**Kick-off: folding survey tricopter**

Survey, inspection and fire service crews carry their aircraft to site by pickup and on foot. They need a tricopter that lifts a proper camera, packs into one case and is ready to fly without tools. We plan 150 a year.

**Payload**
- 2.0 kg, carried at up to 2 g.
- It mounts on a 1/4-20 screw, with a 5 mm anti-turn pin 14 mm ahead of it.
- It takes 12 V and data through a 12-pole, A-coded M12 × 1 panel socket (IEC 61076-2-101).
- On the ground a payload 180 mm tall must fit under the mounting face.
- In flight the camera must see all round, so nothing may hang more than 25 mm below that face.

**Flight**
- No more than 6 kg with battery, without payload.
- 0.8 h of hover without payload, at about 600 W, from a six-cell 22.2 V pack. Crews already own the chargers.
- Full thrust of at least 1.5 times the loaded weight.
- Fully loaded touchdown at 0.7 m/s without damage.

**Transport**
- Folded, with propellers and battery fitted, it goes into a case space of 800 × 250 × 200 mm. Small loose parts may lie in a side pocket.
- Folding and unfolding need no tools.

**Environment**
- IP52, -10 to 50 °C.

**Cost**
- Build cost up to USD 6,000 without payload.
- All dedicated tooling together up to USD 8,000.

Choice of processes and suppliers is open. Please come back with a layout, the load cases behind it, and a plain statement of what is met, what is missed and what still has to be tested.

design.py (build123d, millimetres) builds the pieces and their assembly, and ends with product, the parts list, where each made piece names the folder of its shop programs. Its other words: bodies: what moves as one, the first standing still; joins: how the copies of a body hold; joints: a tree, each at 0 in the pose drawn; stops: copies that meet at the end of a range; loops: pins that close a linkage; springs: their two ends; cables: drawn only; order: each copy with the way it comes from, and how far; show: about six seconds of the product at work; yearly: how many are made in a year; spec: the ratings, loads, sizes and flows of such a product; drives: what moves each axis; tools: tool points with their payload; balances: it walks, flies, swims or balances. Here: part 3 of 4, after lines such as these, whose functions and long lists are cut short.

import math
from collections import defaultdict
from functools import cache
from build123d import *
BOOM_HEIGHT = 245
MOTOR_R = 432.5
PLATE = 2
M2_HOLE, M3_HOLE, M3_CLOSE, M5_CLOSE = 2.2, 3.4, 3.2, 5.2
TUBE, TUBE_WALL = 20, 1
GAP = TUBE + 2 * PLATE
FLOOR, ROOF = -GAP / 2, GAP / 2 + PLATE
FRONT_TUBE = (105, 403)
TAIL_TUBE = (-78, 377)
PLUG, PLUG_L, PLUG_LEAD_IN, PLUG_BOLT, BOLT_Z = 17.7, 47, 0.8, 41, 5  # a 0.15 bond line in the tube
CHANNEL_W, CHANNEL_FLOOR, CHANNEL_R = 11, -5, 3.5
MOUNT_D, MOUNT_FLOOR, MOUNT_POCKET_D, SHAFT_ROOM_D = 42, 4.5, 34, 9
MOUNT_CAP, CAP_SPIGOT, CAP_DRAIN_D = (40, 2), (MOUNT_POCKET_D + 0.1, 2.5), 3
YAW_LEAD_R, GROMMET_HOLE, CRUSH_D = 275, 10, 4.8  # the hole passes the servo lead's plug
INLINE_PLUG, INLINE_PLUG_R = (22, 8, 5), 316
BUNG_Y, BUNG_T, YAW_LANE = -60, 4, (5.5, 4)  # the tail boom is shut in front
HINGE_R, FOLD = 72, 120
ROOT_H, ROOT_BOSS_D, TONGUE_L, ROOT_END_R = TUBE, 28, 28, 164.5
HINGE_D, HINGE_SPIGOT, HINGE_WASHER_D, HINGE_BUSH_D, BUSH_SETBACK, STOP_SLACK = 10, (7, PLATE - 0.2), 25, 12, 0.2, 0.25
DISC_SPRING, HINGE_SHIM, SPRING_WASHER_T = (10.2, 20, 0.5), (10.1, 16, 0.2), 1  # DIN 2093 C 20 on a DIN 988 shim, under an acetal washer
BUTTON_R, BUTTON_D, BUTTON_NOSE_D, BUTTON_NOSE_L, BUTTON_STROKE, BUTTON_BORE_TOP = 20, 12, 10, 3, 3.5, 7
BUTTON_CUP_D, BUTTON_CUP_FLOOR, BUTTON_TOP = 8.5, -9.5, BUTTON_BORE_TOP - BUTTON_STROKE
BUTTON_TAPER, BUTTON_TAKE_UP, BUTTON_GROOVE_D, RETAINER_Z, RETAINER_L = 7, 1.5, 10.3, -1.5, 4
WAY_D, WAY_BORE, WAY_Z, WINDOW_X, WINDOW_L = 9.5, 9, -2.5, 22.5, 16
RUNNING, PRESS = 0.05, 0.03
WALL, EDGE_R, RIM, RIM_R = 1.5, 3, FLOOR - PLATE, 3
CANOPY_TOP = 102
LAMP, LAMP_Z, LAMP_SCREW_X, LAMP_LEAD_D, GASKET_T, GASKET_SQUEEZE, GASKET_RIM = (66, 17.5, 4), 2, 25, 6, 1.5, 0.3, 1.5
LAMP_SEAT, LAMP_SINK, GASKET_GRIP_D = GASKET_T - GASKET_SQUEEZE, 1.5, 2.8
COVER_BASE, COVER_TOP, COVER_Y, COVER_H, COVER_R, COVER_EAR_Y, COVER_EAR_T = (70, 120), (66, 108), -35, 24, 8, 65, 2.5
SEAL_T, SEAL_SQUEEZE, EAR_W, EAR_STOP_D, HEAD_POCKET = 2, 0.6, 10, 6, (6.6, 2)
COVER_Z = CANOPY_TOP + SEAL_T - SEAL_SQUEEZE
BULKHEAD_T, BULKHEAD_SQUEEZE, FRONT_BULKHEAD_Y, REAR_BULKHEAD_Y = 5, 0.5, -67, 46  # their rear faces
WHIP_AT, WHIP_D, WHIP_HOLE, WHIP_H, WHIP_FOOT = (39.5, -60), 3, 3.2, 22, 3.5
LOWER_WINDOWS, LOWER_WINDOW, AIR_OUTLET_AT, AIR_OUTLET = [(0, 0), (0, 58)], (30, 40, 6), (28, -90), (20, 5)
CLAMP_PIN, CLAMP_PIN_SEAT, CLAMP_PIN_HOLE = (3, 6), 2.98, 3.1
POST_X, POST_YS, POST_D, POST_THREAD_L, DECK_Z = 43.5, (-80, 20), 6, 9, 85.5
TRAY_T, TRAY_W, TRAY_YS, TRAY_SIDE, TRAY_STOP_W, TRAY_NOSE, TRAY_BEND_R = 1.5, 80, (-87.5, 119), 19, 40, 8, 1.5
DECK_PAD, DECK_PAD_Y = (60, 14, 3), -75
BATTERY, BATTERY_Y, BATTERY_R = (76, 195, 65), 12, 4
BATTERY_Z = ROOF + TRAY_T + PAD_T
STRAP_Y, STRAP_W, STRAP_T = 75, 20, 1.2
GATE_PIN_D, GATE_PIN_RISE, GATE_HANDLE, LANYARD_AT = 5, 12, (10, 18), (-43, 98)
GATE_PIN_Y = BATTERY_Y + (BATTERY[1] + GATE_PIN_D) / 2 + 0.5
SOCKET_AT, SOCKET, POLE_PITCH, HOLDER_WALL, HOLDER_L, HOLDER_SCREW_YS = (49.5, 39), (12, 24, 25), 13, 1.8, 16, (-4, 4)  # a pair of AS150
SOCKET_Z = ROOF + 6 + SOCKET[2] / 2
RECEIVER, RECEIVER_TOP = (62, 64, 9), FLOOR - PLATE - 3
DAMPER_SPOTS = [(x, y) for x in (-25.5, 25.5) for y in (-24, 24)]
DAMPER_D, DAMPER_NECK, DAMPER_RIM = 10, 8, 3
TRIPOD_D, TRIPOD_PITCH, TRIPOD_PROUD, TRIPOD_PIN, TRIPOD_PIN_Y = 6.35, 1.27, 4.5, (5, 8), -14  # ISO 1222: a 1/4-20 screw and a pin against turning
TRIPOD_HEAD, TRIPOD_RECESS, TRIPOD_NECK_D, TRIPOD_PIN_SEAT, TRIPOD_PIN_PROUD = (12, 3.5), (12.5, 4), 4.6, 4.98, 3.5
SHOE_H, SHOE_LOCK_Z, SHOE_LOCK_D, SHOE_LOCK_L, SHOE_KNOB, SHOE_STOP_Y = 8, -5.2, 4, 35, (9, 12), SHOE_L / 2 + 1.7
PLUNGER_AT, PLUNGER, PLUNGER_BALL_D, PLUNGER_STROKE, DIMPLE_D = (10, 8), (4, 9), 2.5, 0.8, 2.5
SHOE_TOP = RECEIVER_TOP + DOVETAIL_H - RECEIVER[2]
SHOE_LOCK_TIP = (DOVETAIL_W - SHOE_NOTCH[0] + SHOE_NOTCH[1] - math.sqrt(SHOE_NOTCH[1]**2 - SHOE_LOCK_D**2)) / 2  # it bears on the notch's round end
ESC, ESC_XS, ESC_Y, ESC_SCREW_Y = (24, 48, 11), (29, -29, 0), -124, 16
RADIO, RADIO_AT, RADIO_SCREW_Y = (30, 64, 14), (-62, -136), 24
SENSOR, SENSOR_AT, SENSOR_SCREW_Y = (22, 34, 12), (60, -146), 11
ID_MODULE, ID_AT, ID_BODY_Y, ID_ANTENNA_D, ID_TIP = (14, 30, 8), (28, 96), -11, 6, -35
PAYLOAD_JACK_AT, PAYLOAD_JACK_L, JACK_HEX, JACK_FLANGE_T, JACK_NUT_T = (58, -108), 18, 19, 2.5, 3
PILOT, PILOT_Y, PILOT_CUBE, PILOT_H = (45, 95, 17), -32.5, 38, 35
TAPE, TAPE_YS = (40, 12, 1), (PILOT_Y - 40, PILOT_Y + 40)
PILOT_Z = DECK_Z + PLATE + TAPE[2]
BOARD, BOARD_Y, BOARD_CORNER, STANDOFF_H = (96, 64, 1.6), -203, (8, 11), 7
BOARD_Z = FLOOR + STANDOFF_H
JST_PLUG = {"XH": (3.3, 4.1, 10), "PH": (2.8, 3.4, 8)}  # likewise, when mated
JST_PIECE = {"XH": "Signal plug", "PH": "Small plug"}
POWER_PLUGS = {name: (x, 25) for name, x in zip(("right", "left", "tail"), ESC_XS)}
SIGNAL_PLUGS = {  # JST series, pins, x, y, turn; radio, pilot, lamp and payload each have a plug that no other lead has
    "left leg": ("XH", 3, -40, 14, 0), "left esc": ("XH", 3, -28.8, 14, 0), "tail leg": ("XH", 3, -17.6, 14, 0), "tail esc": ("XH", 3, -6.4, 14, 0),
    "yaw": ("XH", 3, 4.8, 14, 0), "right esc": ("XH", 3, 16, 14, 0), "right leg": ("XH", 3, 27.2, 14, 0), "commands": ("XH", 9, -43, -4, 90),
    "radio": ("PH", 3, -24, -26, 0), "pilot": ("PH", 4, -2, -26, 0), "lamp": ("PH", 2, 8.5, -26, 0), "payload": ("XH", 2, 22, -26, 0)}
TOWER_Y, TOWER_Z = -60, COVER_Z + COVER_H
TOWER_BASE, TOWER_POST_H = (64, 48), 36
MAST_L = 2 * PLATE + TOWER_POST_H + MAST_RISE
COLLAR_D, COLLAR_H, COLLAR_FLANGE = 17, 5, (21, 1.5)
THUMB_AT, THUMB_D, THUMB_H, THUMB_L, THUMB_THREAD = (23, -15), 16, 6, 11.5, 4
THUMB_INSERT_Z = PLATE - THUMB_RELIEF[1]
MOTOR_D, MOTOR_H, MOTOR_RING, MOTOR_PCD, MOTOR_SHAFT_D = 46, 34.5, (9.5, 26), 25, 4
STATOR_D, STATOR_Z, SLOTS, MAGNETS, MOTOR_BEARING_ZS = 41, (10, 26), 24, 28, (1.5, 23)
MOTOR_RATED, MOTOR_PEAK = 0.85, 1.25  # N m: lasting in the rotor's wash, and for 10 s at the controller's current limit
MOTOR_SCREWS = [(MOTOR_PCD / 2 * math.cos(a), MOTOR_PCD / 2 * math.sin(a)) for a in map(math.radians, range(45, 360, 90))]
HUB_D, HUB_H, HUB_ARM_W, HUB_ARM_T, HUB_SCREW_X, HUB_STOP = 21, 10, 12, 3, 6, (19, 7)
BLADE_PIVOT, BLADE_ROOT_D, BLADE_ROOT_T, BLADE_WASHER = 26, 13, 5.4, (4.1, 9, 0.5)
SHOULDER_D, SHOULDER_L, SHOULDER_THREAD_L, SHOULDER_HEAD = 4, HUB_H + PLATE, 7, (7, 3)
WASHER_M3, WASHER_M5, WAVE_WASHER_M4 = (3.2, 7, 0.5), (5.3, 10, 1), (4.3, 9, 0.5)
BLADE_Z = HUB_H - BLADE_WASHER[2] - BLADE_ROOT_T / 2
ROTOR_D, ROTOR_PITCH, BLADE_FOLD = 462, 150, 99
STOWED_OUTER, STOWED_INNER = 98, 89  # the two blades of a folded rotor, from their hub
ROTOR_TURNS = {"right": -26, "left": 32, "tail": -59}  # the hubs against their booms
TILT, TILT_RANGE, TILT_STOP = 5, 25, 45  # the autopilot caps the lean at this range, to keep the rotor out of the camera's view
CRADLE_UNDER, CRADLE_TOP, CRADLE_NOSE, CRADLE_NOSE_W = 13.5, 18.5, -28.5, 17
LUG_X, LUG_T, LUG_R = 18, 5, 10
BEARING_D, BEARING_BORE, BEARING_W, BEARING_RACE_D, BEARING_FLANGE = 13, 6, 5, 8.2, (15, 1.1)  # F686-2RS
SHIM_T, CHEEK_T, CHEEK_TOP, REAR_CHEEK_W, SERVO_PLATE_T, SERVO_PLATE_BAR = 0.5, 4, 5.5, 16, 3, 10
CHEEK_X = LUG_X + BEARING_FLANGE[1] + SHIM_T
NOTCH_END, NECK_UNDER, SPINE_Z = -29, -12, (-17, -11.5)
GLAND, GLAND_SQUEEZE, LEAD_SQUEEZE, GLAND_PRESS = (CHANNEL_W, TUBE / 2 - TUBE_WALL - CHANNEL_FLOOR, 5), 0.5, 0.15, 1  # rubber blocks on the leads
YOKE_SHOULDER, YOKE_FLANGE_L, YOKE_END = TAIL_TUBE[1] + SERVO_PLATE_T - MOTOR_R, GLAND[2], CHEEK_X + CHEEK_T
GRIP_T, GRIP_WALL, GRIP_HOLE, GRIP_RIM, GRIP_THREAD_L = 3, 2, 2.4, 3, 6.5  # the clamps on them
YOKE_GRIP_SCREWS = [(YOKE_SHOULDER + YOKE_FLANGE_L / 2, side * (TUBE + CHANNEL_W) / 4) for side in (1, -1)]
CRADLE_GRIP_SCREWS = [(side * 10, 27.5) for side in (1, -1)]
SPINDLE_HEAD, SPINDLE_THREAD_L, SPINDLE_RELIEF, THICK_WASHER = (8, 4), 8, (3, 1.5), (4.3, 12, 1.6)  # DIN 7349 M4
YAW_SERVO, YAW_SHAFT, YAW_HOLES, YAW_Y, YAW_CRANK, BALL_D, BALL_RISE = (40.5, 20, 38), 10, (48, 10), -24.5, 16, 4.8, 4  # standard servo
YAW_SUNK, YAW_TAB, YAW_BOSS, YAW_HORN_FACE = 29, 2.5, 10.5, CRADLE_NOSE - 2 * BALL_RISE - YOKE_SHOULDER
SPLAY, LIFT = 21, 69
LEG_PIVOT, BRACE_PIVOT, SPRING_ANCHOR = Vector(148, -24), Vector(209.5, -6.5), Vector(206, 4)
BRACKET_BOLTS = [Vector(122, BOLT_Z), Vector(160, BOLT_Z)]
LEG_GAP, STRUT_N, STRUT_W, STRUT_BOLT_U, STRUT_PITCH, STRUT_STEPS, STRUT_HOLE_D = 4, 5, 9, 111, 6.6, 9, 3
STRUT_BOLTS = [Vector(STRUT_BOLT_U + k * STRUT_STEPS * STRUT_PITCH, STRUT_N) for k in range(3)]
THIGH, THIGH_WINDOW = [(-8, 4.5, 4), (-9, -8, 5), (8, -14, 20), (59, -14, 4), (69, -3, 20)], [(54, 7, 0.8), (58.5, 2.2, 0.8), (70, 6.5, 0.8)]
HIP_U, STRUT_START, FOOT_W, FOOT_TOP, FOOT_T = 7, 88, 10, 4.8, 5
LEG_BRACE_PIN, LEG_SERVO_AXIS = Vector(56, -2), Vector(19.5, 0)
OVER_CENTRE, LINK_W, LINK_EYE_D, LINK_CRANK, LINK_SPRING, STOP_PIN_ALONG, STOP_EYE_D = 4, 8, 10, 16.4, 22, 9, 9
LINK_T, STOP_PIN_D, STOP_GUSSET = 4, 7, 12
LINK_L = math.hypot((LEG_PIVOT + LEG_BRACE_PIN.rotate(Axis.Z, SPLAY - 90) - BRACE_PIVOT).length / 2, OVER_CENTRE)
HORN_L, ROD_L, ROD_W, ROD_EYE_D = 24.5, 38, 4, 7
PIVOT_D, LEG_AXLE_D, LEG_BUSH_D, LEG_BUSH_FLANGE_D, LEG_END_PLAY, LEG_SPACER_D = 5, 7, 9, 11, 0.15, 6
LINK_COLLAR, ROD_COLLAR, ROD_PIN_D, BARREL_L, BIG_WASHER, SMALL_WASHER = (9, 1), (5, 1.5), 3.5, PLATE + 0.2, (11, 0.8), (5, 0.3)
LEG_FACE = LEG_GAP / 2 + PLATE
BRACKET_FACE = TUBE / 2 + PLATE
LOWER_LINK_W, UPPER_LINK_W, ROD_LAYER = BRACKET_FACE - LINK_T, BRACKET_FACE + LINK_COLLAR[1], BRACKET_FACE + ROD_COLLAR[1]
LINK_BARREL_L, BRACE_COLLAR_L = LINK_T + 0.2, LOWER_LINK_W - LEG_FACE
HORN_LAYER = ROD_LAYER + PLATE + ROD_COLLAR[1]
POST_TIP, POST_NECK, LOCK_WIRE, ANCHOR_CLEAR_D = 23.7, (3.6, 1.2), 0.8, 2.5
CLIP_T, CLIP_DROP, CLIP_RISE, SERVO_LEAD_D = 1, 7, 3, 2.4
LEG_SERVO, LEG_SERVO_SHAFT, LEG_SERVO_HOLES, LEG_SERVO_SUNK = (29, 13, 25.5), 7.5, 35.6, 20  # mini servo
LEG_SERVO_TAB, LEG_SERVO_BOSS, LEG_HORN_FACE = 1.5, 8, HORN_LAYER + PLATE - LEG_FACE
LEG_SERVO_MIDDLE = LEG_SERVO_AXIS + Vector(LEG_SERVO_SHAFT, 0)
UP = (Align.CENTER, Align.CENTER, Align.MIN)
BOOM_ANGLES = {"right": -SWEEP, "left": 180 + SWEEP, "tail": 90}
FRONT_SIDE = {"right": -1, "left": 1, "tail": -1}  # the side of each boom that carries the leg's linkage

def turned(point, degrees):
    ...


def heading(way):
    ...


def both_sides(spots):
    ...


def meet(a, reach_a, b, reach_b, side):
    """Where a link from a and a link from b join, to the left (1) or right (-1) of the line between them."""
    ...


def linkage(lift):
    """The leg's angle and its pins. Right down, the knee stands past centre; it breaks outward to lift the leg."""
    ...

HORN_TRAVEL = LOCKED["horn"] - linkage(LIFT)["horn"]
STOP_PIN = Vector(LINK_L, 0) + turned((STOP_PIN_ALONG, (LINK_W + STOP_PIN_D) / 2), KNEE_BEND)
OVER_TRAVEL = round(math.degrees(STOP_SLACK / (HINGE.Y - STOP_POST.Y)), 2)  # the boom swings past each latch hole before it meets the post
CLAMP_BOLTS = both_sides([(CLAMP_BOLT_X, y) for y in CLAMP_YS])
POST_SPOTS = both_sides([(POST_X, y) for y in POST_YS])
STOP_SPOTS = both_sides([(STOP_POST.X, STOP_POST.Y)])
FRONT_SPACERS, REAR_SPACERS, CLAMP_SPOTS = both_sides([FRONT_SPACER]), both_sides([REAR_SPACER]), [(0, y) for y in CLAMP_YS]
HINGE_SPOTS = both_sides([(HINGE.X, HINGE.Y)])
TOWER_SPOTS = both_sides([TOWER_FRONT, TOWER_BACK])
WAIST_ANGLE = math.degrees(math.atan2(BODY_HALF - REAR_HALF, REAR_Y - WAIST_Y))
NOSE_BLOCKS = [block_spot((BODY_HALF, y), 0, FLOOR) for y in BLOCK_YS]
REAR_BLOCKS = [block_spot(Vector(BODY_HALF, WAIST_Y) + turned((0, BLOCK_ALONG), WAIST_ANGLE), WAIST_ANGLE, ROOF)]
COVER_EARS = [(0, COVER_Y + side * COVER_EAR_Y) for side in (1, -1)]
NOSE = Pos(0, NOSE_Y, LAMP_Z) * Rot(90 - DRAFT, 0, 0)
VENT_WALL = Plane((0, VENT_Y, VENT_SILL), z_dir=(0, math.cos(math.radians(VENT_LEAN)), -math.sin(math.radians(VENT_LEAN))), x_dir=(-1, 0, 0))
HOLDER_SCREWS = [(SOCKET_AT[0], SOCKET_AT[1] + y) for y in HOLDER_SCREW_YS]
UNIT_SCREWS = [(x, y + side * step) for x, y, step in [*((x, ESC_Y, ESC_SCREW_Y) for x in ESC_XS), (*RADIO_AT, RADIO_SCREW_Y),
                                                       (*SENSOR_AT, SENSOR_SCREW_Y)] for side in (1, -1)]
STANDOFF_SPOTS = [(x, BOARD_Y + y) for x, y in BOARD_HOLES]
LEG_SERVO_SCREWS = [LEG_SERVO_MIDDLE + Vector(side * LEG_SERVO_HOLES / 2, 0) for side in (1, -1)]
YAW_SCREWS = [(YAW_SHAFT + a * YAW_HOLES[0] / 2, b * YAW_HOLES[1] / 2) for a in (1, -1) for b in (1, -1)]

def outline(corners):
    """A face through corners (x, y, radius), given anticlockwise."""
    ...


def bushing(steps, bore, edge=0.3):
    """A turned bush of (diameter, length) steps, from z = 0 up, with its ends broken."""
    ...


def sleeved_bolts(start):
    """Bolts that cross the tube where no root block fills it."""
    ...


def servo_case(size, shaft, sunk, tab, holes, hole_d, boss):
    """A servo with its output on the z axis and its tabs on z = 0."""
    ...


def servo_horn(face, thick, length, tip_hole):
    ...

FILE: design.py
@cache
def make_leg_plate():
    inner, outer, end = STRUT_N - STRUT_W / 2, STRUT_N + STRUT_W / 2, STRUT_BOLTS[-1].X + 5
    with BuildPart() as plate:
        with BuildSketch():
            add(outline([*THIGH, (STRUT_START, inner, 40), (end, inner, 4), (end, outer, 4), (HIP_U, outer, 3)]))
            add(outline(THIGH_WINDOW), mode=Mode.SUBTRACT)
            Circle(LEG_BUSH_D / 2, mode=Mode.SUBTRACT)
            with Locations(LEG_SERVO_MIDDLE):
                RectangleRounded(LEG_SERVO[0] + 0.4, LEG_SERVO[1] + 0.4, 1, mode=Mode.SUBTRACT)
            with Locations(*LEG_SERVO_SCREWS):
                Circle(1, mode=Mode.SUBTRACT)
            with Locations(LEG_BRACE_PIN, *STRUT_BOLTS):
                Circle(M3_CLOSE / 2, mode=Mode.SUBTRACT)
            with Locations(*[(STRUT_BOLT_U + k * STRUT_PITCH, STRUT_N) for k in range(2 * STRUT_STEPS) if k % STRUT_STEPS]):
                Circle(STRUT_HOLE_D / 2, mode=Mode.SUBTRACT)
        extrude(amount=PLATE)
    return plate.part


@cache
def make_foot():
    """Drawn level about its spacer, with the sole on the floor. The leg's plates squeeze it to the spacer's length."""
    sole = -BOOM_HEIGHT - (LEG_PIVOT + turned(STRUT_BOLTS[-1], SPLAY - 90)).Y
    top = [turned((side * STRUT_W / 2, FOOT_TOP), SPLAY) for side in (1, -1)]
    half = FOOT_W / 2
    with BuildPart() as foot:
        extrude(outline([(-half, sole, 1), (half, sole, 1), (half + 0.2, 0, 3), *[(p.X, p.Y, 1) for p in top], (-half - 0.2, -1, 3)]), amount=FOOT_T)
        Hole(LEG_SPACER_D / 2)
    return foot.part


def link_outline(length, wide, eye):
    with BuildSketch() as link:
        with Locations((length / 2, 0)):
            Rectangle(length, wide)
        with Locations((0, 0), (length, 0)):
            Circle(eye / 2)
        fillet([v for v in link.vertices() if abs(abs(v.Y) - wide / 2) < 1e-6], 3)
    return link.sketch


@cache
def make_upper_link():
    knee, heel = Vector(LINK_L, 0), Vector(LINK_L - STOP_GUSSET, LINK_W / 2)
    crest = meet(heel, math.sqrt((STOP_PIN - heel).length**2 - STOP_EYE_D**2 / 4), STOP_PIN, STOP_EYE_D / 2, 1)
    with BuildPart() as link:
        with BuildSketch():
            add(link_outline(LINK_L, LINK_W, LINK_EYE_D))
            SlotCenterPoint((knee + STOP_PIN) / 2, STOP_PIN, STOP_EYE_D)  # the lug for the stop, with a gusset
            Polygon(heel, knee, STOP_PIN, crest, align=None)
        extrude(amount=LINK_T)
        with Locations((0, 0), knee, STOP_PIN):
            Hole(PIVOT_D / 2)
        with Locations((LINK_SPRING, 0)):
            Hole(1)
    return link.part


@cache
def make_lower_link():  # the knee's screw seats on its bush and goes in with thread locker
    with BuildPart() as link:
        extrude(link_outline(LINK_L, LINK_W, LINK_EYE_D), amount=LINK_T)
        for x, d in ((0, PIVOT_D), (LINK_CRANK, 2), (LINK_L, 3)):
            with Locations((x, 0)):
                Hole(d / 2)
    return link.part


@cache
def make_stop_pin():  # pressed into the upper link and screwed against its shoulder; the lower link lands on it with its whole width
    return bushing([(STOP_PIN_D, UPPER_LINK_W - LOWER_LINK_W), (PIVOT_D + PRESS, LINK_T - 0.2)], 3)


@cache
def make_pushrod():
    with BuildPart() as rod:
        extrude(link_outline(ROD_L, ROD_W, ROD_EYE_D), amount=PLATE)
        for x, d in ((0, 2), (ROD_L, ROD_PIN_D)):
            with Locations((x, 0)):
                Hole(d / 2)
    return rod.part


@cache
def make_leg_sleeve():
    return bushing([(LEG_AXLE_D - RUNNING, TUBE)], M3_CLOSE)


@cache
def make_leg_bush():
    return bushing([(LEG_BUSH_D + PRESS, LEG_FACE - 0.1), (LEG_BUSH_FLANGE_D, TUBE / 2 - LEG_FACE - LEG_END_PLAY)], LEG_AXLE_D)


@cache
def make_leg_spacer():
    return bushing([(LEG_SPACER_D, LEG_GAP)], M3_CLOSE)


@cache
def make_link_bush(collar):
    return bushing([(LINK_COLLAR[0], collar), (PIVOT_D - RUNNING, LINK_BARREL_L)], M3_CLOSE, 0.2)


@cache
def make_rod_bush():
    return bushing([ROD_COLLAR, (ROD_PIN_D - RUNNING, BARREL_L)], M2_HOLE, 0.15)


@cache
def make_spring_post(foot):
    return bushing([(LEG_SPACER_D, POST_TIP - POST_NECK[1] - foot), POST_NECK], M2_HOLE, 0.15)


@cache
def make_lock_spring(span):
    """Along z from the middle of one eye to that of the other; the eyes' axes lie along y."""
    eye = (POST_NECK[0] + LOCK_WIRE) / 2
    with BuildPart() as spring:
        with Locations((0, 0, span / 2)):
            Cylinder(eye + LOCK_WIRE / 2, span - 2 * eye - 3)
            Cylinder(eye - LOCK_WIRE / 2, span - 2 * eye - 4, mode=Mode.SUBTRACT)
        with Locations((0, 0, eye), (0, 0, span - eye - 1.6)):
            Cylinder(LOCK_WIRE / 2 - 0.02, 1.6, align=UP)
        with Locations((0, 0, 0), (0, 0, span)):
            Torus(eye, LOCK_WIRE / 2, rotation=(90, 0, 0))
    return spring.part


@cache
def make_leg_servo():
    return servo_case(LEG_SERVO, LEG_SERVO_SHAFT, LEG_SERVO_SUNK, LEG_SERVO_TAB, [tuple(p - LEG_SERVO_AXIS)[:2] for p in LEG_SERVO_SCREWS],
                      M2_HOLE, (11, LEG_SERVO_BOSS))


@cache
def make_leg_horn():
    return servo_horn(LEG_HORN_FACE, PLATE, HORN_L, ROD_PIN_D)


@cache
def make_cable_clip():
    with BuildPart() as clip:
        with BuildSketch():
            with Locations((0, -CLIP_DROP / 2)):
                SlotCenterToCenter(CLIP_DROP, 6, rotation=90)
            Circle(M3_CLOSE / 2, mode=Mode.SUBTRACT)
        extrude(amount=CLIP_T)
        with Locations((0, -CLIP_DROP, CLIP_RISE)):
            Cylinder(2.6, 5, rotation=(0, 90, 0))
            Cylinder(1.4, 7, rotation=(0, 90, 0), mode=Mode.SUBTRACT)
    return clip.part


# ================================================================ where each copy stands, and the order of assembly
PLACES, BODIES = defaultdict(list), defaultdict(list, frame=[])
JOINS, JOINTS, STOPS, LOOPS, SPRINGS, DRIVES, CABLES = [], [], [], [], [], [], []
FRAME = Pos(0, 0, BOOM_HEIGHT)
FLIP = Rot(180, 0, 0)
MATING_FACE = FRAME * Pos(SOCKET_AT[0], SOCKET_AT[1] + SOCKET[1] / 2, SOCKET_Z)
ABOVE, BELOW, AHEAD, BEHIND = Vector(0, 0, 1), Vector(0, 0, -1), Vector(0, -1, 0), Vector(0, 1, 0)


def boom_frame(name):
    return FRAME * Rot(0, 0, BOOM_ANGLES[name])


def spot(place, *point):
    return (place * Pos(*point)).position


def toward(place, *way):
    return spot(place, *way) - place.position


def listed(vector):
    return [round(v, 4) for v in vector]


def fit(piece, body, *places):
    """Stands copies of a piece on a body, and gives their names."""
    first = len(PLACES[piece]) + 1
    PLACES[piece] += places
    names = [f"{piece}-{first + k}" for k in range(len(places))]
    BODIES[body] += names
    return names


def put(names, way, travel=40):
    return {"put": names, "from": listed(way), "travel": travel}


def push(piece, body, *places, back=False, travel=40):
    """The step in which copies come in along their own z axis, as a screw, nut or washer does."""
    return put(fit(piece, body, *places), toward(places[0], 0, 0, -1 if back else 1), travel)


def group(name, steps, way, travel):
    return [{"group": name, "steps": steps}, put(["@" + name], way, travel)]


def hinge(name, on, moves, place, **more):
    JOINTS.append({"name": name, "type": "hinge", "on": on, "moves": moves, "at": listed(place.position), "axis": listed(toward(place, 0, 0, 1)),
                   **more})


def join(how, names, other):
    JOINS.extend([name, other, how] for name in names)


def on_frame(spots, z, turn=Location()):
    return [FRAME * Pos(x, y, z) * turn for x, y in spots]


def motor(name, body, seat, turn, floor):
    """Steps that screw a motor to its seat."""
    rotor, bell = f"{name} rotor", seat * Rot(0, 0, turn)
    base, cap = fit("Motor base", body, seat), fit("Motor cap", rotor, bell)
    stator, ring = fit("Motor stator", body, seat), fit("Motor ring", rotor, bell)
    inside = fit("Motor winding", body, seat) + fit("Motor bearing", body, *[seat * Pos(0, 0, z) for z in MOTOR_BEARING_ZS])
    inside += fit("Motor shaft", rotor, bell)
    hinge(rotor, body, rotor, seat)
    DRIVES.append({"joint": rotor, "by": stator + ring, "rated": MOTOR_RATED, "peak": MOTOR_PEAK, "speed": 36000, "brake": False})
    return [put(base + stator + inside + ring + cap, toward(seat, 0, 0, 1), 50),
            push("Button screw M3x8", body, *[seat * Pos(x, y, -floor) * FLIP for x, y in MOTOR_SCREWS])]


def propeller(name, place, hand):
    """Steps that build a folding rotor and screw it to the motor's cap."""
    rotor, up = f"{name} rotor", toward(place, 0, 0, 1)
    pivots = [place * Rot(0, 0, angle) * Pos(BLADE_PIVOT, 0, 0) for angle in (0, 180)]
    level = lambda z: [pivot * Pos(0, 0, z) for pivot in pivots]
    steps = [{"put": fit("Hub", rotor, place)}, push("Blade screw", rotor, *[p * FLIP for p in pivots]),
             push("Wave washer M4", rotor, *level(HUB_ARM_T))]
    washers = push("Blade washer", rotor, *level(BLADE_Z - BLADE_ROOT_T / 2 - BLADE_WASHER[2]))
    steps.append(washers)
    for k, pivot in enumerate(level(BLADE_Z)):
        blade = f"{name} blade {k + 1}"
        steps.append(push("Blade CCW" if hand > 0 else "Blade CW", blade, pivot))
        hinge(blade, rotor, blade, pivot, range=[-BLADE_FOLD, BLADE_FOLD], holds_by=[washers["put"][k], *steps[-1]["put"]])
    steps += [push("Blade washer", rotor, *level(BLADE_Z + BLADE_ROOT_T / 2)), push("Hub plate", rotor, place * Pos(0, 0, HUB_H)),
              push("Washer M3", rotor, *level(SHOULDER_L)), push("Lock nut M3", rotor, *level(SHOULDER_L + WASHER_M3[2]))]
    return [*group(rotor, steps, up, 40), push("Button screw M3x16", rotor, *[place * Pos(x, 0, HUB_H + PLATE) for x in (HUB_SCREW_X, -HUB_SCREW_X)])]


def layers(name):
    """Places in the upright plane of a boom: pin stands a piece out from a layer (or inward), flat lays a plate on it."""
    side, out = boom_frame(name) * Rot(90, 0, 0), -FRONT_SIDE[name]

    def pin(point, layer, inward=False, angle=0):
        return side * Pos(point.X, point.Y, out * layer) * Rot(0, 0, angle) * (FLIP if (out < 0) != inward else Location())

    def flat(point, layer, angle=0, thick=PLATE):
        return side * Pos(point.X, point.Y, min(out * layer, out * (layer + thick))) * Rot(0, 0, angle)

    return pin, flat


def landing_gear(name, boom, lift, spring):
    """Steps that build a leg with its servo, and hang it on the boom with its brace."""
    pin, flat = layers(name)
    at = linkage(lift)
    angle, brace, knee, crank, tip, post = (at[key] for key in ("angle", "brace", "knee", "crank", "tip", "post"))
    leg, horn, rod, lower, upper = (f"{name} {part}" for part in ("leg", "leg servo", "pushrod", "lower link", "upper link"))
    on_leg = lambda point: LEG_PIVOT + turned(point, angle)
    front = toward(pin(LEG_PIVOT, 0), 0, 0, 1)
    bolts, link_angle = [on_leg(p) for p in STRUT_BOLTS], heading(knee - BRACE_PIVOT)

    plates = fit("Leg plate", leg, flat(LEG_PIVOT, -LEG_FACE, angle), flat(LEG_PIVOT, LEG_GAP / 2, angle))
    bushes = fit("Leg bush", leg, pin(LEG_PIVOT, -0.1, True), pin(LEG_PIVOT, 0.1))
    join("press", bushes[:1], plates[0])
    join("press", bushes[1:], plates[1])
    output = pin(at["servo"], LEG_FACE, angle=angle + at["horn"])
    servo = fit("Leg servo", leg, pin(at["servo"], LEG_FACE, angle=angle)) + fit("Leg servo output", horn, output)
    lower_link = fit("Lower link", lower, flat(brace, LOWER_LINK_W, heading(knee - brace), LINK_T))
    steps = [{"put": plates[:1]},
             push("Leg spacer", leg, *[pin(p, -LEG_GAP / 2) for p in (brace, *bolts)]),
             put(fit("Foot", leg, flat(bolts[2], -FOOT_T / 2, lift, FOOT_T)), front), put(plates[1:], front), put(bushes[:1], -front),
             put(bushes[1:], front),
             push("Button screw M3x14", leg, *[pin(p, LEG_FACE) for p in bolts]),
             push("Lock nut M3", leg, *[pin(p, -LEG_FACE, True) for p in bolts]),
             put(servo, front), push("Cap screw M2x4", leg, *[pin(on_leg(p), LEG_FACE + LEG_SERVO_TAB) for p in LEG_SERVO_SCREWS]),
             push("Leg sleeve", boom, pin(LEG_PIVOT, -TUBE / 2)),
             push("Brace bush", leg, pin(brace, LEG_FACE)), put(lower_link, front),
             push("Wide washer M3", leg, pin(brace, LOWER_LINK_W + LINK_BARREL_L)),
             push("Button screw M3x25", leg, pin(brace, LOWER_LINK_W + LINK_BARREL_L + BIG_WASHER[1])),
             push("Lock nut M3", leg, pin(brace, -LEG_FACE, True)),
             push("Rod bush", lower, pin(crank, BRACKET_FACE)), put(fit("Pushrod", rod, flat(tip, ROD_LAYER, heading(crank - tip))), front),
             push("Washer M2", lower, pin(crank, ROD_LAYER + BARREL_L)),
             push("Cap screw M2x8", lower, pin(crank, ROD_LAYER + BARREL_L + SMALL_WASHER[1])),
             push("Rod bush", rod, pin(tip, ROD_LAYER + PLATE)), push("Leg servo horn", horn, output),
             push("Horn screw", horn, pin(at["servo"], HORN_LAYER + PLATE)),
             push("Washer M2", rod, pin(tip, HORN_LAYER + BARREL_L)), push("Cap screw M2x6", rod, pin(tip, HORN_LAYER + BARREL_L + SMALL_WASHER[1]))]

    upper_link = fit("Upper link", upper, flat(BRACE_PIVOT, UPPER_LINK_W, link_angle, LINK_T))
    stop = BRACE_PIVOT + turned(STOP_PIN, link_angle)
    stop_pin = fit("Stop pin", upper, pin(stop, LOWER_LINK_W))
    join("press", stop_pin, upper_link[0])
    eyes = [pin(p, POST_TIP - POST_NECK[1] / 2).position for p in (SPRING_ANCHOR, post)]
    coil = fit(spring, boom, Plane(eyes[0], x_dir=front.cross(eyes[1] - eyes[0]), z_dir=eyes[1] - eyes[0]).location)
    capped, link_face = UPPER_LINK_W + LINK_BARREL_L, UPPER_LINK_W + LINK_T
    steps = [push("Crush sleeve", boom, *[pin(p, -TUBE / 2) for p in sleeved_bolts((TAIL_TUBE if name == "tail" else FRONT_TUBE)[0])]),
             put(fit("Leg bracket", boom, flat(Vector(), -BRACKET_FACE)), -front), put(fit("Leg bracket", boom, flat(Vector(), TUBE / 2)), front),
             push("Button screw M3x30", boom, *[pin(p, BRACKET_FACE) for p in BRACKET_BOLTS]),
             push("Cable clip", boom, pin(BRACKET_BOLTS[0], -BRACKET_FACE, True, 180 * (FRONT_SIDE[name] < 0))),
             push("Lock nut M3", boom, pin(BRACKET_BOLTS[0], -BRACKET_FACE - CLIP_T, True), pin(BRACKET_BOLTS[1], -BRACKET_FACE, True)),
             *group(leg, steps, BELOW, 60),
             push("Button screw M3x30", boom, pin(LEG_PIVOT, BRACKET_FACE)), push("Lock nut M3", boom, pin(LEG_PIVOT, -BRACKET_FACE, True)),
             push("Link bush", boom, pin(BRACE_PIVOT, BRACKET_FACE)), push("Link bush", lower, pin(knee, BRACKET_FACE)),
             *group(upper, [{"put": upper_link}, put(stop_pin, -front), push("Washer M3", upper, pin(stop, link_face)),
                            push("Button screw M3x8", upper, pin(stop, link_face + WASHER_M3[2]))], front, 30),
             push("Wide washer M3", boom, pin(BRACE_PIVOT, capped)), push("Wide washer M3", lower, pin(knee, capped)),
             push("Button screw M3x35", boom, pin(BRACE_PIVOT, capped + BIG_WASHER[1])),
             push("Lock nut M3", boom, pin(BRACE_PIVOT, -BRACKET_FACE, True)),
             push("Button screw M3x10", lower, pin(knee, capped + BIG_WASHER[1])),
             push("Long spring post", boom, pin(SPRING_ANCHOR, BRACKET_FACE)), push("Short spring post", upper, pin(post, link_face)),
             put(coil, front),
             push("Washer M2", boom, pin(SPRING_ANCHOR, POST_TIP)), push("Washer M2", upper, pin(post, POST_TIP)),
             push("Cap screw M2x14", boom, pin(SPRING_ANCHOR, POST_TIP + SMALL_WASHER[1])),
             push("Cap screw M2x10", upper, pin(post, POST_TIP + SMALL_WASHER[1]))]

    axle = lambda point, layer: flat(point, layer, thick=0)
    travel = HORN_TRAVEL * lift / LIFT
    hinge(horn, leg, horn, axle(at["servo"], HORN_LAYER) * FLIP, range=[round(-travel, 2), round(HORN_TRAVEL - travel, 2)])
    hinge(leg, boom, leg, axle(LEG_PIVOT, 0))
    hinge(rod, horn, rod, axle(tip, HORN_LAYER))
    hinge(lower, leg, lower, axle(brace, LOWER_LINK_W + LINK_T / 2))
    hinge(upper, boom, upper, axle(BRACE_PIVOT, UPPER_LINK_W + LINK_T / 2))
    for bodies, place in (([rod, lower], axle(crank, ROD_LAYER + 1)), ([upper, lower], axle(knee, UPPER_LINK_W + LINK_T / 2))):
        LOOPS.append({"between": bodies, "at": listed(place.position), "axis": listed(front)})
    STOPS.append({"joint": horn, "at": round(-travel, 2), "between": stop_pin + lower_link})
    SPRINGS.append({"copy": coil[0], "from": [boom, listed(eyes[0])], "to": [upper, listed(eyes[1])]})
    DRIVES.append({"joint": horn, "by": servo, "rated": 0.3, "peak": 0.83, "speed": 300, "brake": False})
    return steps


def plug_bolt(name, body, end):
    """Its sleeve keeps the motor's leads off the thread."""
    pin, _ = layers(name)
    point = Vector(end - PLUG_BOLT, BOLT_Z)
    return [push("Crush sleeve", body, pin(point, -TUBE / 2)), push("Button screw M3x25", body, pin(point, TUBE / 2)),
            push("Lock nut M3", body, pin(point, -TUBE / 2, True))]


def folded_rotor(name):
    """The hub across its boom and both blades laid along it."""
    first, second = (STOWED_OUTER, STOWED_INNER) if name == "left" else (STOWED_INNER, STOWED_OUTER)
    return {f"{name} rotor": (90 - ROTOR_TURNS[name]) % 180, f"{name} blade 1": first, f"{name} blade 2": -second}


def stowed(name):
    """Ready to fold: the rotor folded and the latch pressed."""
    return {**folded_rotor(name), f"{name} latch": BUTTON_STROKE - 0.3}


def front_boom(name, stop_post, lower_plate):
    """Steps that build a front boom and lower it onto its hinge sleeve."""
    boom, latch, place = f"{name} boom", f"{name} latch", boom_frame(name)
    pivot, out, hand = place * Pos(HINGE_R, 0, 0), toward(place, 1, 0, 0), -FRONT_SIDE[name]
    tube, root, mount = fit("Front boom", boom, place), fit("Root block", boom, pivot), fit("Motor mount", boom, place * Pos(MOTOR_R, 0, 0))
    join("glue", root + mount, tube[0])
    bush = push("Hinge bush", boom, pivot * Pos(0, 0, BUSH_SETBACK - ROOT_H / 2), travel=25)
    cap = push("Mount cap", boom, place * Pos(MOTOR_R, 0, -TUBE / 2 - MOUNT_CAP[1]), back=True, travel=15)
    join("press", bush["put"], root[0])
    join("press", cap["put"], mount[0])
    button = fit("Latch button", latch, pivot * Pos(-BUTTON_R, 0, 0))
    ends = [pivot * Pos(-BUTTON_R, 0, z) for z in (BUTTON_CUP_FLOOR, BUTTON_BORE_TOP)]
    spring = fit("Latch spring", boom, ends[0])
    liner = push("Root liner", boom, pivot * Pos(WINDOW_X, hand * TUBE / 2, WAY_Z) * Rot(-hand * 90, 0, 0), travel=25)
    join("glue", liner["put"], root[0])
    hinge(f"{name} fold", "frame", boom, pivot * (Location() if hand > 0 else FLIP), range=[-OVER_TRAVEL, FOLD + OVER_TRAVEL],
          after=stowed(name), holds_by=button + lower_plate)
    JOINTS.append({"name": latch, "type": "slide", "on": boom, "moves": latch, "at": listed(ends[0].position), "axis": [0, 0, 1],
                   "range": [0, BUTTON_STROKE]})
    STOPS.extend([{"joint": f"{name} fold", "at": angle, "between": root + [stop_post]} for angle in (-OVER_TRAVEL, FOLD + OVER_TRAVEL)])
    STOPS.extend([{"joint": latch, "at": 0, "between": button + lower_plate}, {"joint": latch, "at": BUTTON_STROKE, "between": button + root}])
    SPRINGS.append({"copy": spring[0], "from": [latch, listed(ends[0].position)], "to": [boom, listed(ends[1].position)]})
    steps = [{"put": tube}, put(root, -out, 80), bush, liner, put(mount, out, 60), *plug_bolt(name, boom, FRONT_TUBE[1]),
             *motor(name, boom, place * Pos(MOTOR_R, 0, 0), ROTOR_TURNS[name], MOUNT_FLOOR), cap, *landing_gear(name, boom, 0, "Lock spring"),
             put(spring, BELOW), put(button, BELOW),
             push("Set screw M3x4", boom, pivot * Pos(-BUTTON_R, BUTTON_GROOVE_D / 2 + 0.1 + RETAINER_L, RETAINER_Z) * Rot(-90, 0, 0), travel=15)]
    return group(boom, steps, ABOVE, 60)


TAIL_AXIS = boom_frame("tail") * Pos(MOTOR_R, 0, 0)
CRADLE = TAIL_AXIS * Rot(TILT, 0, 0)
TAIL_SEAT = CRADLE * Pos(0, 0, CRADLE_TOP) * Rot(0, 0, -90)
REARWARD = Rot(0, 90, 0)  # z along the boom, x down
FORWARD = Rot(0, -90, 0)


def lead_grip(clamp, body, gland, screws):
    """Steps that clamp the tail motor's leads in a rubber block, at one end of their loop."""
    up = toward(gland, 0, 1, 0)
    return [put(fit("Lead gland", body, gland), up, 20), put(fit(clamp, body, gland), up, 20), push("Cap screw M2x8", body, *screws, travel=15)]

def tail_boom():
    """Steps that build the tail boom with its tilt unit."""
    along = lambda x, turn=REARWARD, base=TAIL_AXIS: base * Pos(x, 0, 0) * turn
    tube, yoke = fit("Tail boom", "frame", boom_frame("tail")), fit("Yoke", "frame", TAIL_AXIS)
    plate = fit("Servo plate", "frame", along(YOKE_SHOULDER - SERVO_PLATE_T))
    liner = push("Tube liner", "frame", along(TAIL_TUBE[0] - MOTOR_R, FORWARD), travel=15)
    cradle, face = fit("Cradle", "tail cradle", CRADLE), LUG_X + BEARING_FLANGE[1]
    bung = push("Boom bung", "frame", FRAME * Pos(0, BUNG_Y, 0) * Rot(90, 0, 0))
    join("glue", yoke + plate + liner["put"] + bung["put"], tube[0])
    steps = [{"put": cradle}]
    for x, turn, way in ((face, FORWARD, BEHIND), (-face, REARWARD, AHEAD)):
        outer = fit("Tilt bearing outer ring", "tail cradle", along(x, turn))
        join("press", outer, cradle[0])
        steps.append(put(outer + fit("Tilt bearing inner ring", "frame", along(x, turn)), way, 20))
    steps[1:1] = motor("tail", "tail cradle", TAIL_SEAT, ROTOR_TURNS["tail"] + 90, CRADLE_TOP - CRADLE_UNDER)
    steps += lead_grip("Cradle clamp", "tail cradle", CRADLE * Pos(0, CRADLE_GRIP_SCREWS[0][1] + GLAND[2] / 2, CRADLE_TOP) * Rot(90, 0, 0),
                       [CRADLE * Pos(x, y, CRADLE_TOP + GRIP_T) for x, y in CRADLE_GRIP_SCREWS])
    mouth = TAIL_AXIS * Pos(YOKE_SHOULDER, 0, CHANNEL_FLOOR) * Rot(90, 90, 0)
    seal = fit("Lead gland", "frame", mouth * Pos(0, 0, -GLAND[2]))  # under the tube's roof, it shuts the boom against rain and dust
    join("glue", seal, yoke[0])

    output = TAIL_AXIS * Pos(YOKE_SHOULDER, YAW_Y, 0) * REARWARD
    horn = output * Rot(0, 0, 180 + TILT)
    balls = [horn * Pos(YAW_CRANK, 0, YAW_HORN_FACE), CRADLE * Pos(CRADLE_NOSE, 0, YAW_CRANK) * FORWARD]
    eyes = [spot(ball, 0, 0, BALL_RISE) for ball in balls]
    servo = fit("Yaw servo", "frame", output) + fit("Yaw servo output", "yaw servo", horn)
    link = fit("Ball link", "yaw link", Plane(eyes[0], x_dir=eyes[1] - eyes[0], z_dir=BEHIND).location)
    link += fit("Link ball", "yaw servo", balls[0]) + fit("Link ball", "tail cradle", balls[1])
    actuator = [{"put": plate}, put(servo, BEHIND, 45), push("Button screw M3x6", "frame", *[output * Pos(x, y, YAW_TAB) for x, y in YAW_SCREWS]),
                push("Yaw servo horn", "yaw servo", horn), push("Horn screw", "yaw servo", horn * Pos(0, 0, YAW_HORN_FACE))]
    steps = [{"put": yoke}, *group("yaw actuator", actuator, AHEAD, 70),
             put(link, ABOVE), push("Cap screw M2x10", "yaw servo", balls[0] * Pos(0, 0, BALL_RISE + 1.8)),
             *group("tail cradle", steps, ABOVE, 50),
             put(fit("Shim", "frame", along(face)) + fit("Preload washer", "frame", along(-CHEEK_X)), BELOW.cross(AHEAD), 30),
             put(fit("Spindle", "frame", along(NOTCH_END)), AHEAD, 80),
             push("Thick washer M4", "frame", along(YOKE_END)), push("Lock nut M4", "frame", along(YOKE_END + THICK_WASHER[2])),
             push("Cap screw M2x10", "tail cradle", balls[1] * Pos(0, 0, BALL_RISE + 1.8), travel=15),
             {"put": seal, "path": [listed(BEHIND * (GLAND[2] + 1)), listed(ABOVE * 25)]},
             *lead_grip("Yoke clamp", "frame", mouth, [TAIL_AXIS * Pos(x, y, TUBE / 2 + GRIP_T) for x, y in YOKE_GRIP_SCREWS])]
    hinge("yaw servo", "frame", "yaw servo", output * Pos(0, 0, YAW_HORN_FACE), range=[-TILT_RANGE - TILT, TILT_RANGE - TILT])
    hinge("tail tilt", "frame", "tail cradle", along(0))
    hinge("yaw link", "yaw servo", "yaw link", balls[0] * Pos(0, 0, BALL_RISE))
    LOOPS.append({"between": ["yaw link", "tail cradle"], "at": listed(eyes[1]), "axis": listed(BEHIND)})
    DRIVES.append({"joint": "yaw servo", "by": servo, "rated": 0.7, "peak": 2.2, "speed": 460, "brake": False})
    inline = push("Inline plug", "frame", boom_frame("tail") * Pos(INLINE_PLUG_R, -TUBE / 2, 0) * Rot(90, 0, 0), travel=15)
    join("glue", inline["put"], tube[0])
    return group("tail boom", [{"put": tube}, bung, liner, inline, *group("tilt unit", steps, BEHIND, 70), *plug_bolt("tail", "frame", TAIL_TUBE[1]),
                               push("Grommet", "frame", boom_frame("tail") * Pos(YAW_LEAD_R, TUBE_WALL + 0.8 - TUBE / 2, 0) * Rot(90, 0, 0),
                                    travel=10), *landing_gear("tail", "frame", LIFT, "Tail lock spring")], ABOVE, 60)


def payload_mount():
    top, under = FRAME * Pos(0, 0, RECEIVER_TOP), FRAME * Pos(0, 0, SHOE_TOP)
    washer, seat = RECEIVER_TOP + 2 * DAMPER_RIM + PLATE, under * Pos(*PLUNGER_AT, 0.1)
    receiver, shoe = fit("Payload receiver", "frame", top), fit("Payload shoe", "frame", under)
    plunger = fit("Spring plunger", "frame", seat)
    ball = fit("Plunger ball", "frame", seat * Pos(0, 0, PLUNGER_BALL_D / 2 - PLUNGER_STROKE))
    pin = push("Camera pin", "frame", under * Pos(0, TRIPOD_PIN_Y, -SHOE_H - TRIPOD_PIN_PROUD), back=True, travel=15)
    join("press", pin["put"], shoe[0])
    return [push("Damper", "frame", *on_frame(DAMPER_SPOTS, RECEIVER_TOP), travel=15),
            *group("receiver", [{"put": receiver}, push("Button screw M3x8", "frame", top * Pos(0, SHOE_STOP_Y, 0))], BELOW, 30),
            push("Wide washer M3", "frame", *on_frame(DAMPER_SPOTS, washer)),
            push("Button screw M3x16", "frame", *on_frame(DAMPER_SPOTS, washer + BIG_WASHER[1])),
            *group("shoe", [{"put": shoe}, pin, push("Camera screw", "frame", under * Pos(0, 0, -TRIPOD_RECESS[1]), travel=15)], AHEAD, 70),
            put(plunger + ball, ABOVE, 15),  # set against the shoe's dimple
            push("Shoe lock screw", "frame", top * Pos(SHOE_LOCK_TIP + SHOE_LOCK_L, 0, SHOE_LOCK_Z) * REARWARD)]


def tail_clamps(name, turn):
    """Steps that lay a half of each clamp; its pin enters the plate on one side and the tube on the other."""
    steps = []
    for k, place in enumerate(on_frame(CLAMP_SPOTS, 0, turn), 1):
        half, pin = fit("Tail clamp", "frame", place), push("Clamp pin", "frame", place * Pos(0, 0, ROOF - CLAMP_PIN[1]), travel=10)
        join("press", pin["put"], half[0])
        steps += group(f"{name} clamp {k}", [{"put": half}, pin], ABOVE, 40)
    return steps


def centre_frame():
    """Steps that close the three booms between the plates. Each piece is screwed, pressed or pinned to the lower plate before the upper one comes."""
    lower, spacer_spots = fit("Lower plate", "frame", FRAME * Pos(0, 0, FLOOR - PLATE)), STOP_SPOTS + FRONT_SPACERS + REAR_SPACERS
    spacers = fit("Frame spacer", "frame", *on_frame(spacer_spots, FLOOR))
    sleeves = push("Hinge sleeve", "frame", *on_frame(HINGE_SPOTS, FLOOR - HINGE_SPIGOT[1]))
    id_module = fit("Remote ID module", "frame", *on_frame([ID_AT], FLOOR))
    meshes = push("Outlet mesh", "frame", *on_frame(both_sides([AIR_OUTLET_AT]), FLOOR), travel=10)
    bulkheads = fit("Front bulkhead", "frame", FRAME * Pos(0, FRONT_BULKHEAD_Y, 0) * Rot(90, 0, 0),
                    FRAME * Pos(0, FRONT_BULKHEAD_Y - BULKHEAD_T, 0) * Rot(90, 180, 0))
    join("press", sleeves["put"], lower[0])
    join("glue", id_module + meshes["put"] + bulkheads, lower[0])
    under, tail, over = tail_clamps("lower", FLIP), tail_boom(), tail_clamps("upper", Location())
    tray = fit("Battery tray", "frame", FRAME * Pos(0, 0, ROOF))
    pad = fit("Battery pad", "frame", FRAME * Pos(0, 0, ROOF + TRAY_T))
    join("glue", pad, tray[0])
    holder, socket = fit("Socket holder", "frame", *on_frame([SOCKET_AT], ROOF)), fit("Battery socket", "frame", MATING_FACE * FLIP)
    inserts = heat_set(2 * holder, *on_frame(HOLDER_SCREWS, ROOF, FLIP))
    join("glue", socket, holder[0])
    return [{"put": lower}, *payload_mount(), sleeves, put(spacers, ABOVE),
            push("Button screw M3x8", "frame", *on_frame(spacer_spots, FLOOR - PLATE, FLIP)), put(id_module, ABOVE), meshes, *under, *tail, *over,
            push("Hinge shim", "frame", *on_frame(HINGE_SPOTS, FLOOR)), push("Hinge spring", "frame", *on_frame(HINGE_SPOTS, FLOOR + HINGE_SHIM[2])),
            push("Lower hinge washer", "frame", *on_frame(HINGE_SPOTS, -ROOT_H / 2 - SPRING_WASHER_T)), *front_boom("right", spacers[0], lower),
            *front_boom("left", spacers[1], lower), push("Hinge washer", "frame", *on_frame(HINGE_SPOTS, TUBE / 2)), put(bulkheads, ABOVE),
            *group("upper plate", [{"put": fit("Upper plate", "frame", FRAME * Pos(0, 0, GAP / 2))},
                                   *group("socket", [{"put": holder}, inserts, put(socket, BEHIND)], ABOVE, 30),
                                   push("Button screw M3x6", "frame", *on_frame(HOLDER_SCREWS, GAP / 2, FLIP)),
                                   push("Deck post", "frame", *on_frame(POST_SPOTS, ROOF)),
                                   push("Button screw M3x8", "frame", *on_frame(POST_SPOTS, GAP / 2, FLIP))], ABOVE, 60),
            push("Button screw M3x8", "frame", *on_frame(STOP_SPOTS + FRONT_SPACERS, ROOF)),
            push("Washer M5", "frame", *on_frame(HINGE_SPOTS, FLOOR - PLATE, FLIP)),
            push("Button screw M5x40", "frame", *on_frame(HINGE_SPOTS, FLOOR - PLATE - WASHER_M5[2], FLIP), travel=50),
            push("Washer M5", "frame", *on_frame(HINGE_SPOTS, ROOF)), push("Lock nut M5", "frame", *on_frame(HINGE_SPOTS, ROOF + WASHER_M5[2])),
            put(tray, ABOVE, 90), push("Button screw M3x10", "frame", *on_frame(REAR_SPACERS, ROOF + TRAY_T)),
            push("Button screw M3x35", "frame", *on_frame(CLAMP_BOLTS, ROOF + TRAY_T)),
            push("Lock nut M3", "frame", *on_frame(CLAMP_BOLTS, FLOOR - PLATE, FLIP)), put(pad, ABOVE, 90)]


def avionics():
    board = fit("Power board", "frame", FRAME * Pos(0, BOARD_Y, BOARD_Z))
    top = FRAME * Pos(0, BOARD_Y, BOARD_Z + BOARD[2])
    plugs = fit("Power plug", "frame", *[top * Pos(x, y, 0) for x, y in POWER_PLUGS.values()])
    for series, pins, x, y, turn in SIGNAL_PLUGS.values():
        plugs += fit(f"{JST_PIECE[series]} {pins}-way", "frame", top * Pos(x, y, 0) * Rot(0, 0, turn))
    join("solder", plugs, board[0])  # only the headers are soldered; each is drawn in one with its plug
    units = fit("Speed controller", "frame", *on_frame([(x, ESC_Y) for x in ESC_XS], FLOOR))
    units += fit("Air radio", "frame", *on_frame([RADIO_AT], FLOOR)) + fit("Current sensor", "frame", *on_frame([SENSOR_AT], FLOOR))
    deck, tapes = fit("Deck", "frame", FRAME * Pos(0, 0, DECK_Z)), fit("Foam tape", "frame", *on_frame([(0, y) for y in TAPE_YS], DECK_Z + PLATE))
    pilot = fit("Autopilot", "frame", FRAME * Pos(0, PILOT_Y, PILOT_Z))
    pad = push("Deck pad", "frame", FRAME * Pos(0, DECK_PAD_Y, DECK_Z - DECK_PAD[2]), back=True, travel=10)
    join("glue", tapes + pad["put"], deck[0])
    join("glue", tapes, pilot[0])
    return [put(units, ABOVE), push("Standoff", "frame", *on_frame(STANDOFF_SPOTS, FLOOR)),
            push("Button screw M3x6", "frame", *on_frame(UNIT_SCREWS, FLOOR - PLATE, FLIP)),
            push("Button screw M3x16", "frame", *on_frame(STANDOFF_SPOTS, FLOOR - PLATE, FLIP)),
            push("Payload jack", "frame", *on_frame([PAYLOAD_JACK_AT], FLOOR - PLATE), back=True),
            push("Jack nut", "frame", *on_frame([PAYLOAD_JACK_AT], FLOOR)),
            *group("board", [{"put": board}, put(plugs, ABOVE)], ABOVE, 40),
            push("Lock nut M3", "frame", *on_frame(STANDOFF_SPOTS, BOARD_Z + BOARD[2])),
            *group("deck", [{"put": deck}, pad], ABOVE, 40), push("Button screw M3x8", "frame", *on_frame(POST_SPOTS, DECK_Z + PLATE)),
            put(tapes, ABOVE), put(pilot, ABOVE)]


def heat_set(hosts, *places, size="M3"):
    """The step in which inserts are melted into a plastic piece."""
    step = push(f"Insert {size}", "frame", *places)
    for insert, piece in zip(step["put"], hosts):
        join("press", [insert], piece)  # heat-set on their knurls
    return step


def antenna_tower():
    """Steps that build the tower and plug it onto the cover, where one thumb screw holds it."""
    tower = FRAME * Pos(0, TOWER_Y, TOWER_Z)
    level = lambda spots, z, turn=Location(): [tower * Pos(x, y, z) * turn for x, y in spots]
    top = PLATE + TOWER_POST_H
    base, mast, pins = fit("Tower base", "frame", tower), push("Mast", "frame", tower), push("Contact pins", "frame", tower, back=True)
    collar, disc = push("Mast collar", "frame", tower * Pos(0, 0, MAST_L - COLLAR_H)), push("GNSS disc", "frame", tower * Pos(0, 0, MAST_L))
    join("glue", base + pins["put"] + collar["put"], mast["put"][0])
    join("glue", disc["put"], collar["put"][0])
    steps = [{"put": base}, push("Tower post", "frame", *level(TOWER_SPOTS, PLATE)), push("Button screw M3x8", "frame", *level(TOWER_SPOTS, 0, FLIP)),
             mast, push("Tower top", "frame", tower * Pos(0, 0, top)), push("Button screw M3x8", "frame", *level(TOWER_SPOTS[:2], top + PLATE)),
             push("Cap screw M3x8", "frame", *level(TOWER_SPOTS[2:], top + PLATE)), collar, disc, pins]
    return [*group("tower", steps, ABOVE, 30), push("Thumb screw", "frame", *level([THUMB_AT], PLATE), travel=15)]


def bodywork():
    canopy, cover = fit("Canopy", "frame", FRAME), fit("Avionics cover", "frame", FRAME * Pos(0, COVER_Y, COVER_Z))
    nose, tower = FRAME * NOSE, FRAME * Pos(0, TOWER_Y, TOWER_Z)
    lamp_screws = [nose * Pos(x, 0, 0) for x in (LAMP_SCREW_X, -LAMP_SCREW_X)]
    seats = [FRAME * Pos(side * x, y, z) * Rot(0, 0, 90 + side * (turn - 90))
             for spots, z, turn in ((NOSE_BLOCKS, FLOOR, 0), (REAR_BLOCKS, ROOF, WAIST_ANGLE)) for x, y in spots for side in (1, -1)]
    blocks = fit("Fixing block", "frame", *seats)
    shell = [{"put": canopy}, put(blocks, BELOW), heat_set(blocks, *[seat * FLIP for seat in seats])]
    for k, place in enumerate(on_frame(COVER_EARS, CANOPY_TOP - WALL), 1):  # the cover's nuts stay under the roof
        blocks = blocks + fit("Fixing block", "frame", place * FLIP)
        shell += group(f"cover nut {k}", [{"put": blocks[-1:]}, heat_set(blocks[-1:], place)], BELOW, 30)
    whip, pads = push("Whip antenna", "frame", *on_frame([WHIP_AT], CANOPY_TOP - WALL), back=True), push("Contact pads", "frame", tower, back=True)
    mesh = push("Vent mesh", "frame", FRAME * VENT_WALL.offset(WALL).location, travel=10)
    bulkhead = fit("Rear bulkhead", "frame", FRAME * Pos(0, REAR_BULKHEAD_Y, 0) * Rot(90, 0, 0))
    join("glue", blocks + whip["put"] + mesh["put"] + bulkhead, canopy[0])
    join("glue", pads["put"], cover[0])
    shell += [push("Lamp gasket", "frame", nose * Pos(0, 0, -GASKET_SQUEEZE)), push("Nose lamp", "frame", nose * Pos(0, 0, LAMP_SEAT)),
              push("Button screw M3x10", "frame", *[p * Pos(0, 0, LAMP_SEAT + LAMP[2] - LAMP_SINK) for p in lamp_screws]),
              push("Lock nut M3", "frame", *[p * Pos(0, 0, -WALL) * FLIP for p in lamp_screws]), whip, mesh, put(bulkhead, BELOW, 90)]
    return [*group("canopy", shell, ABOVE, 150), push("Button screw M3x6", "frame", *[seat * Pos(0, 0, -PLATE) * FLIP for seat in seats]),
            push("Cover seal", "frame", FRAME * Pos(0, COVER_Y, COVER_Z - SEAL_T)),
            *group("cover", [{"put": cover}, heat_set(cover, tower * Pos(*THUMB_AT, THUMB_INSERT_Z), size="M4"), pads], ABOVE, 40),
            push("Button screw M3x10", "frame", *on_frame(COVER_EARS, COVER_Z + COVER_EAR_T)), *antenna_tower()]


def ready_to_fly():
    steps = []
    for name, hand in (("right", 1), ("left", -1)):
        steps += propeller(name, boom_frame(name) * Pos(MOTOR_R, 0, MOTOR_H) * Rot(0, 0, ROTOR_TURNS[name]), hand)
    plug = fit("Battery plug", "frame", MATING_FACE)
    join("press", plug, "Battery socket-1")  # it is plugged by hand and held by its split pins
    gate = push("Battery pin", "frame", FRAME * Pos(-TRAY_W / 2, GATE_PIN_Y, ROOF + GATE_PIN_RISE) * FORWARD, travel=90)
    join("snap", gate["put"], "Battery tray-1")  # its balls spring out behind the far side
    return [*steps, *propeller("tail", TAIL_SEAT * Pos(0, 0, MOTOR_H) * Rot(0, 0, ROTOR_TURNS["tail"] + 90), 1),
            put(fit("Battery", "frame", FRAME * Pos(0, BATTERY_Y, BATTERY_Z)), BEHIND, 210), gate,
            {"put": fit("Battery strap", "frame", FRAME * Pos(0, STRAP_Y, 0)), "in_place": "threaded"},
            put(plug, BEHIND, 25)]


ORDER = [*centre_frame(), *avionics(), *bodywork(), *ready_to_fly()]
SPRING_SPANS = [(linkage(lift)["post"] - SPRING_ANCHOR).length for lift in (0, LIFT)]


# ================================================================ harness
# Rail       source                      volts  amps                feeds
# battery    6S pack, AS150, Hall sensor 22.2   27 hover, 127 peak  the power board's bus, by two 10 AWG leads
# bus        power board, three XT60     22.2   3 x 41 peak         three 60 A controllers, set to draw 41 A at most, by 14 AWG
# phases     a controller each           22.2   34 rated, 52 peak   its motor, by three 16 AWG silicone leads; the controller holds the peak for 10 s
# radio      the bus, through fuse F2    22.2   0.2                 the air radio alone, so that no payload can starve it
# legs       converter U1, 3 A           7.4    3 x 1 stalled       the three leg servos, by three-core leads that also carry their pulses
# yaw        converter U2, 3 A           7.4    3 stalled           the yaw servo alone, so that a jammed leg can't starve it
# pilot      the sensor's own 3 A supply 5      1                   the autopilot's first input; from it, over CAN, the remote ID module and the GNSS disc
# standby    converter U3, 2 A           5      1                   the autopilot's second input
# auxiliary  converter U4, 2 A           12     1.7                 the nose lamp through switch Q1, the payload jack through fuse F1
# The autopilot's nine-core command lead brings the pulses for three controllers, four servos and the lamp to the board.
# The payload jack's twelve poles: 12 V and ground on two each; shutter, shutter feedback and the gimbal's CAN pair to the autopilot;
# two Ethernet pairs, for video and camera control, to the radio.
# The motors have no brake and no encoder. Disarming stops their pulses; the battery's plug is the only hard disconnect.
# The battery's connector has one male and one female pole a side, so that it can't be reversed.
# The pack's protection board guards the bus, and each converter limits its own current.
RED, DARK = "red rubber", "black rubber"
BOARD_TOP, ESC_TOP = BOARD_Z + BOARD[2], FLOOR + ESC[2]
ESC_FRONT, ESC_REAR, ESC_MIDDLE = ESC_Y - ESC[1] / 2 + 2.5, ESC_Y + ESC[1] / 2, FLOOR + ESC[2] / 2
PILOT_FRONT, PILOT_PORT_Z = PILOT_Y - PILOT[1] / 2, PILOT_Z + 6
LOOP_Y = 24


def marks(body, place, *points):
    return [(body, spot(place, *point)) for point in points]


def inboard(*points):
    return marks("frame", FRAME, *points)


def cable(d, finish, corners, radius=None, beside=(0, 0)):
    """A cable along straight runs with round bends; beside sets it off sideways and upward in a bundle."""
    radius, points = radius or 3.2 * d, [point for _, point in corners]
    runs = [(b - a).normalized() for a, b in zip(points, points[1:])]
    way = [(*corners[0], runs[0])]
    for (body, corner), before, after in zip(corners[1:], runs, runs[1:]):
        turn, inward = math.radians(before.get_angle(after)), (after - before * before.dot(after)).normalized()
        centre, steps = corner - before * (radius * math.tan(turn / 2)) + inward * radius, math.ceil(turn / 0.8)
        for angle in (turn * k / steps for k in range(steps + 1)):
            point = centre + (before * math.sin(angle) - inward * math.cos(angle)) * radius
            if (point - way[-1][1]).length > 0.8:
                way.append((body, point, before * math.cos(angle) + inward * math.sin(angle)))
    way.append((*corners[-1], runs[-1]))
    if any(beside):
        sides = [ABOVE.cross(run).normalized() for _, _, run in way]
        way = [(body, point + side * beside[0] + run.cross(side) * beside[1], run) for (body, point, run), side in zip(way, sides)]
    CABLES.append({"d": d, "finish": finish, "through": [[body, listed(point), listed(run)] for body, point, run in way]})


def from_plug(name, rise):
    series, _, x, y, _ = SIGNAL_PLUGS[name]
    return inboard((x, BOARD_Y + y, BOARD_TOP + JST_PLUG[series][2]), (x, BOARD_Y + y, rise))


def to_pilot(x, low):
    return inboard((x, PILOT_FRONT - 24, low), (x, PILOT_FRONT - 24, PILOT_PORT_Z), (x, PILOT_FRONT, PILOT_PORT_Z))


def to_leg_servo(name, boom, lift):
    """From the clip behind the bracket, in a slack loop, to the servo's floor."""
    pin, _ = layers(name)
    clip, floor = BRACKET_BOLTS[0] - Vector(0, CLIP_DROP), LEG_PIVOT + turned(LEG_SERVO_AXIS, linkage(lift)["angle"])
    run, bottom = -BRACKET_FACE - CLIP_RISE, LEG_FACE - LEG_SERVO_SUNK
    return [(boom, pin(clip - Vector(10, 0), run).position), (boom, pin(clip + Vector(12, 0), run).position),
            (boom, pin(Vector(clip.X + 12, -30), bottom - 9).position),
            (f"{name} leg", pin(floor, bottom - 9).position), (f"{name} leg", pin(floor, bottom).position)]
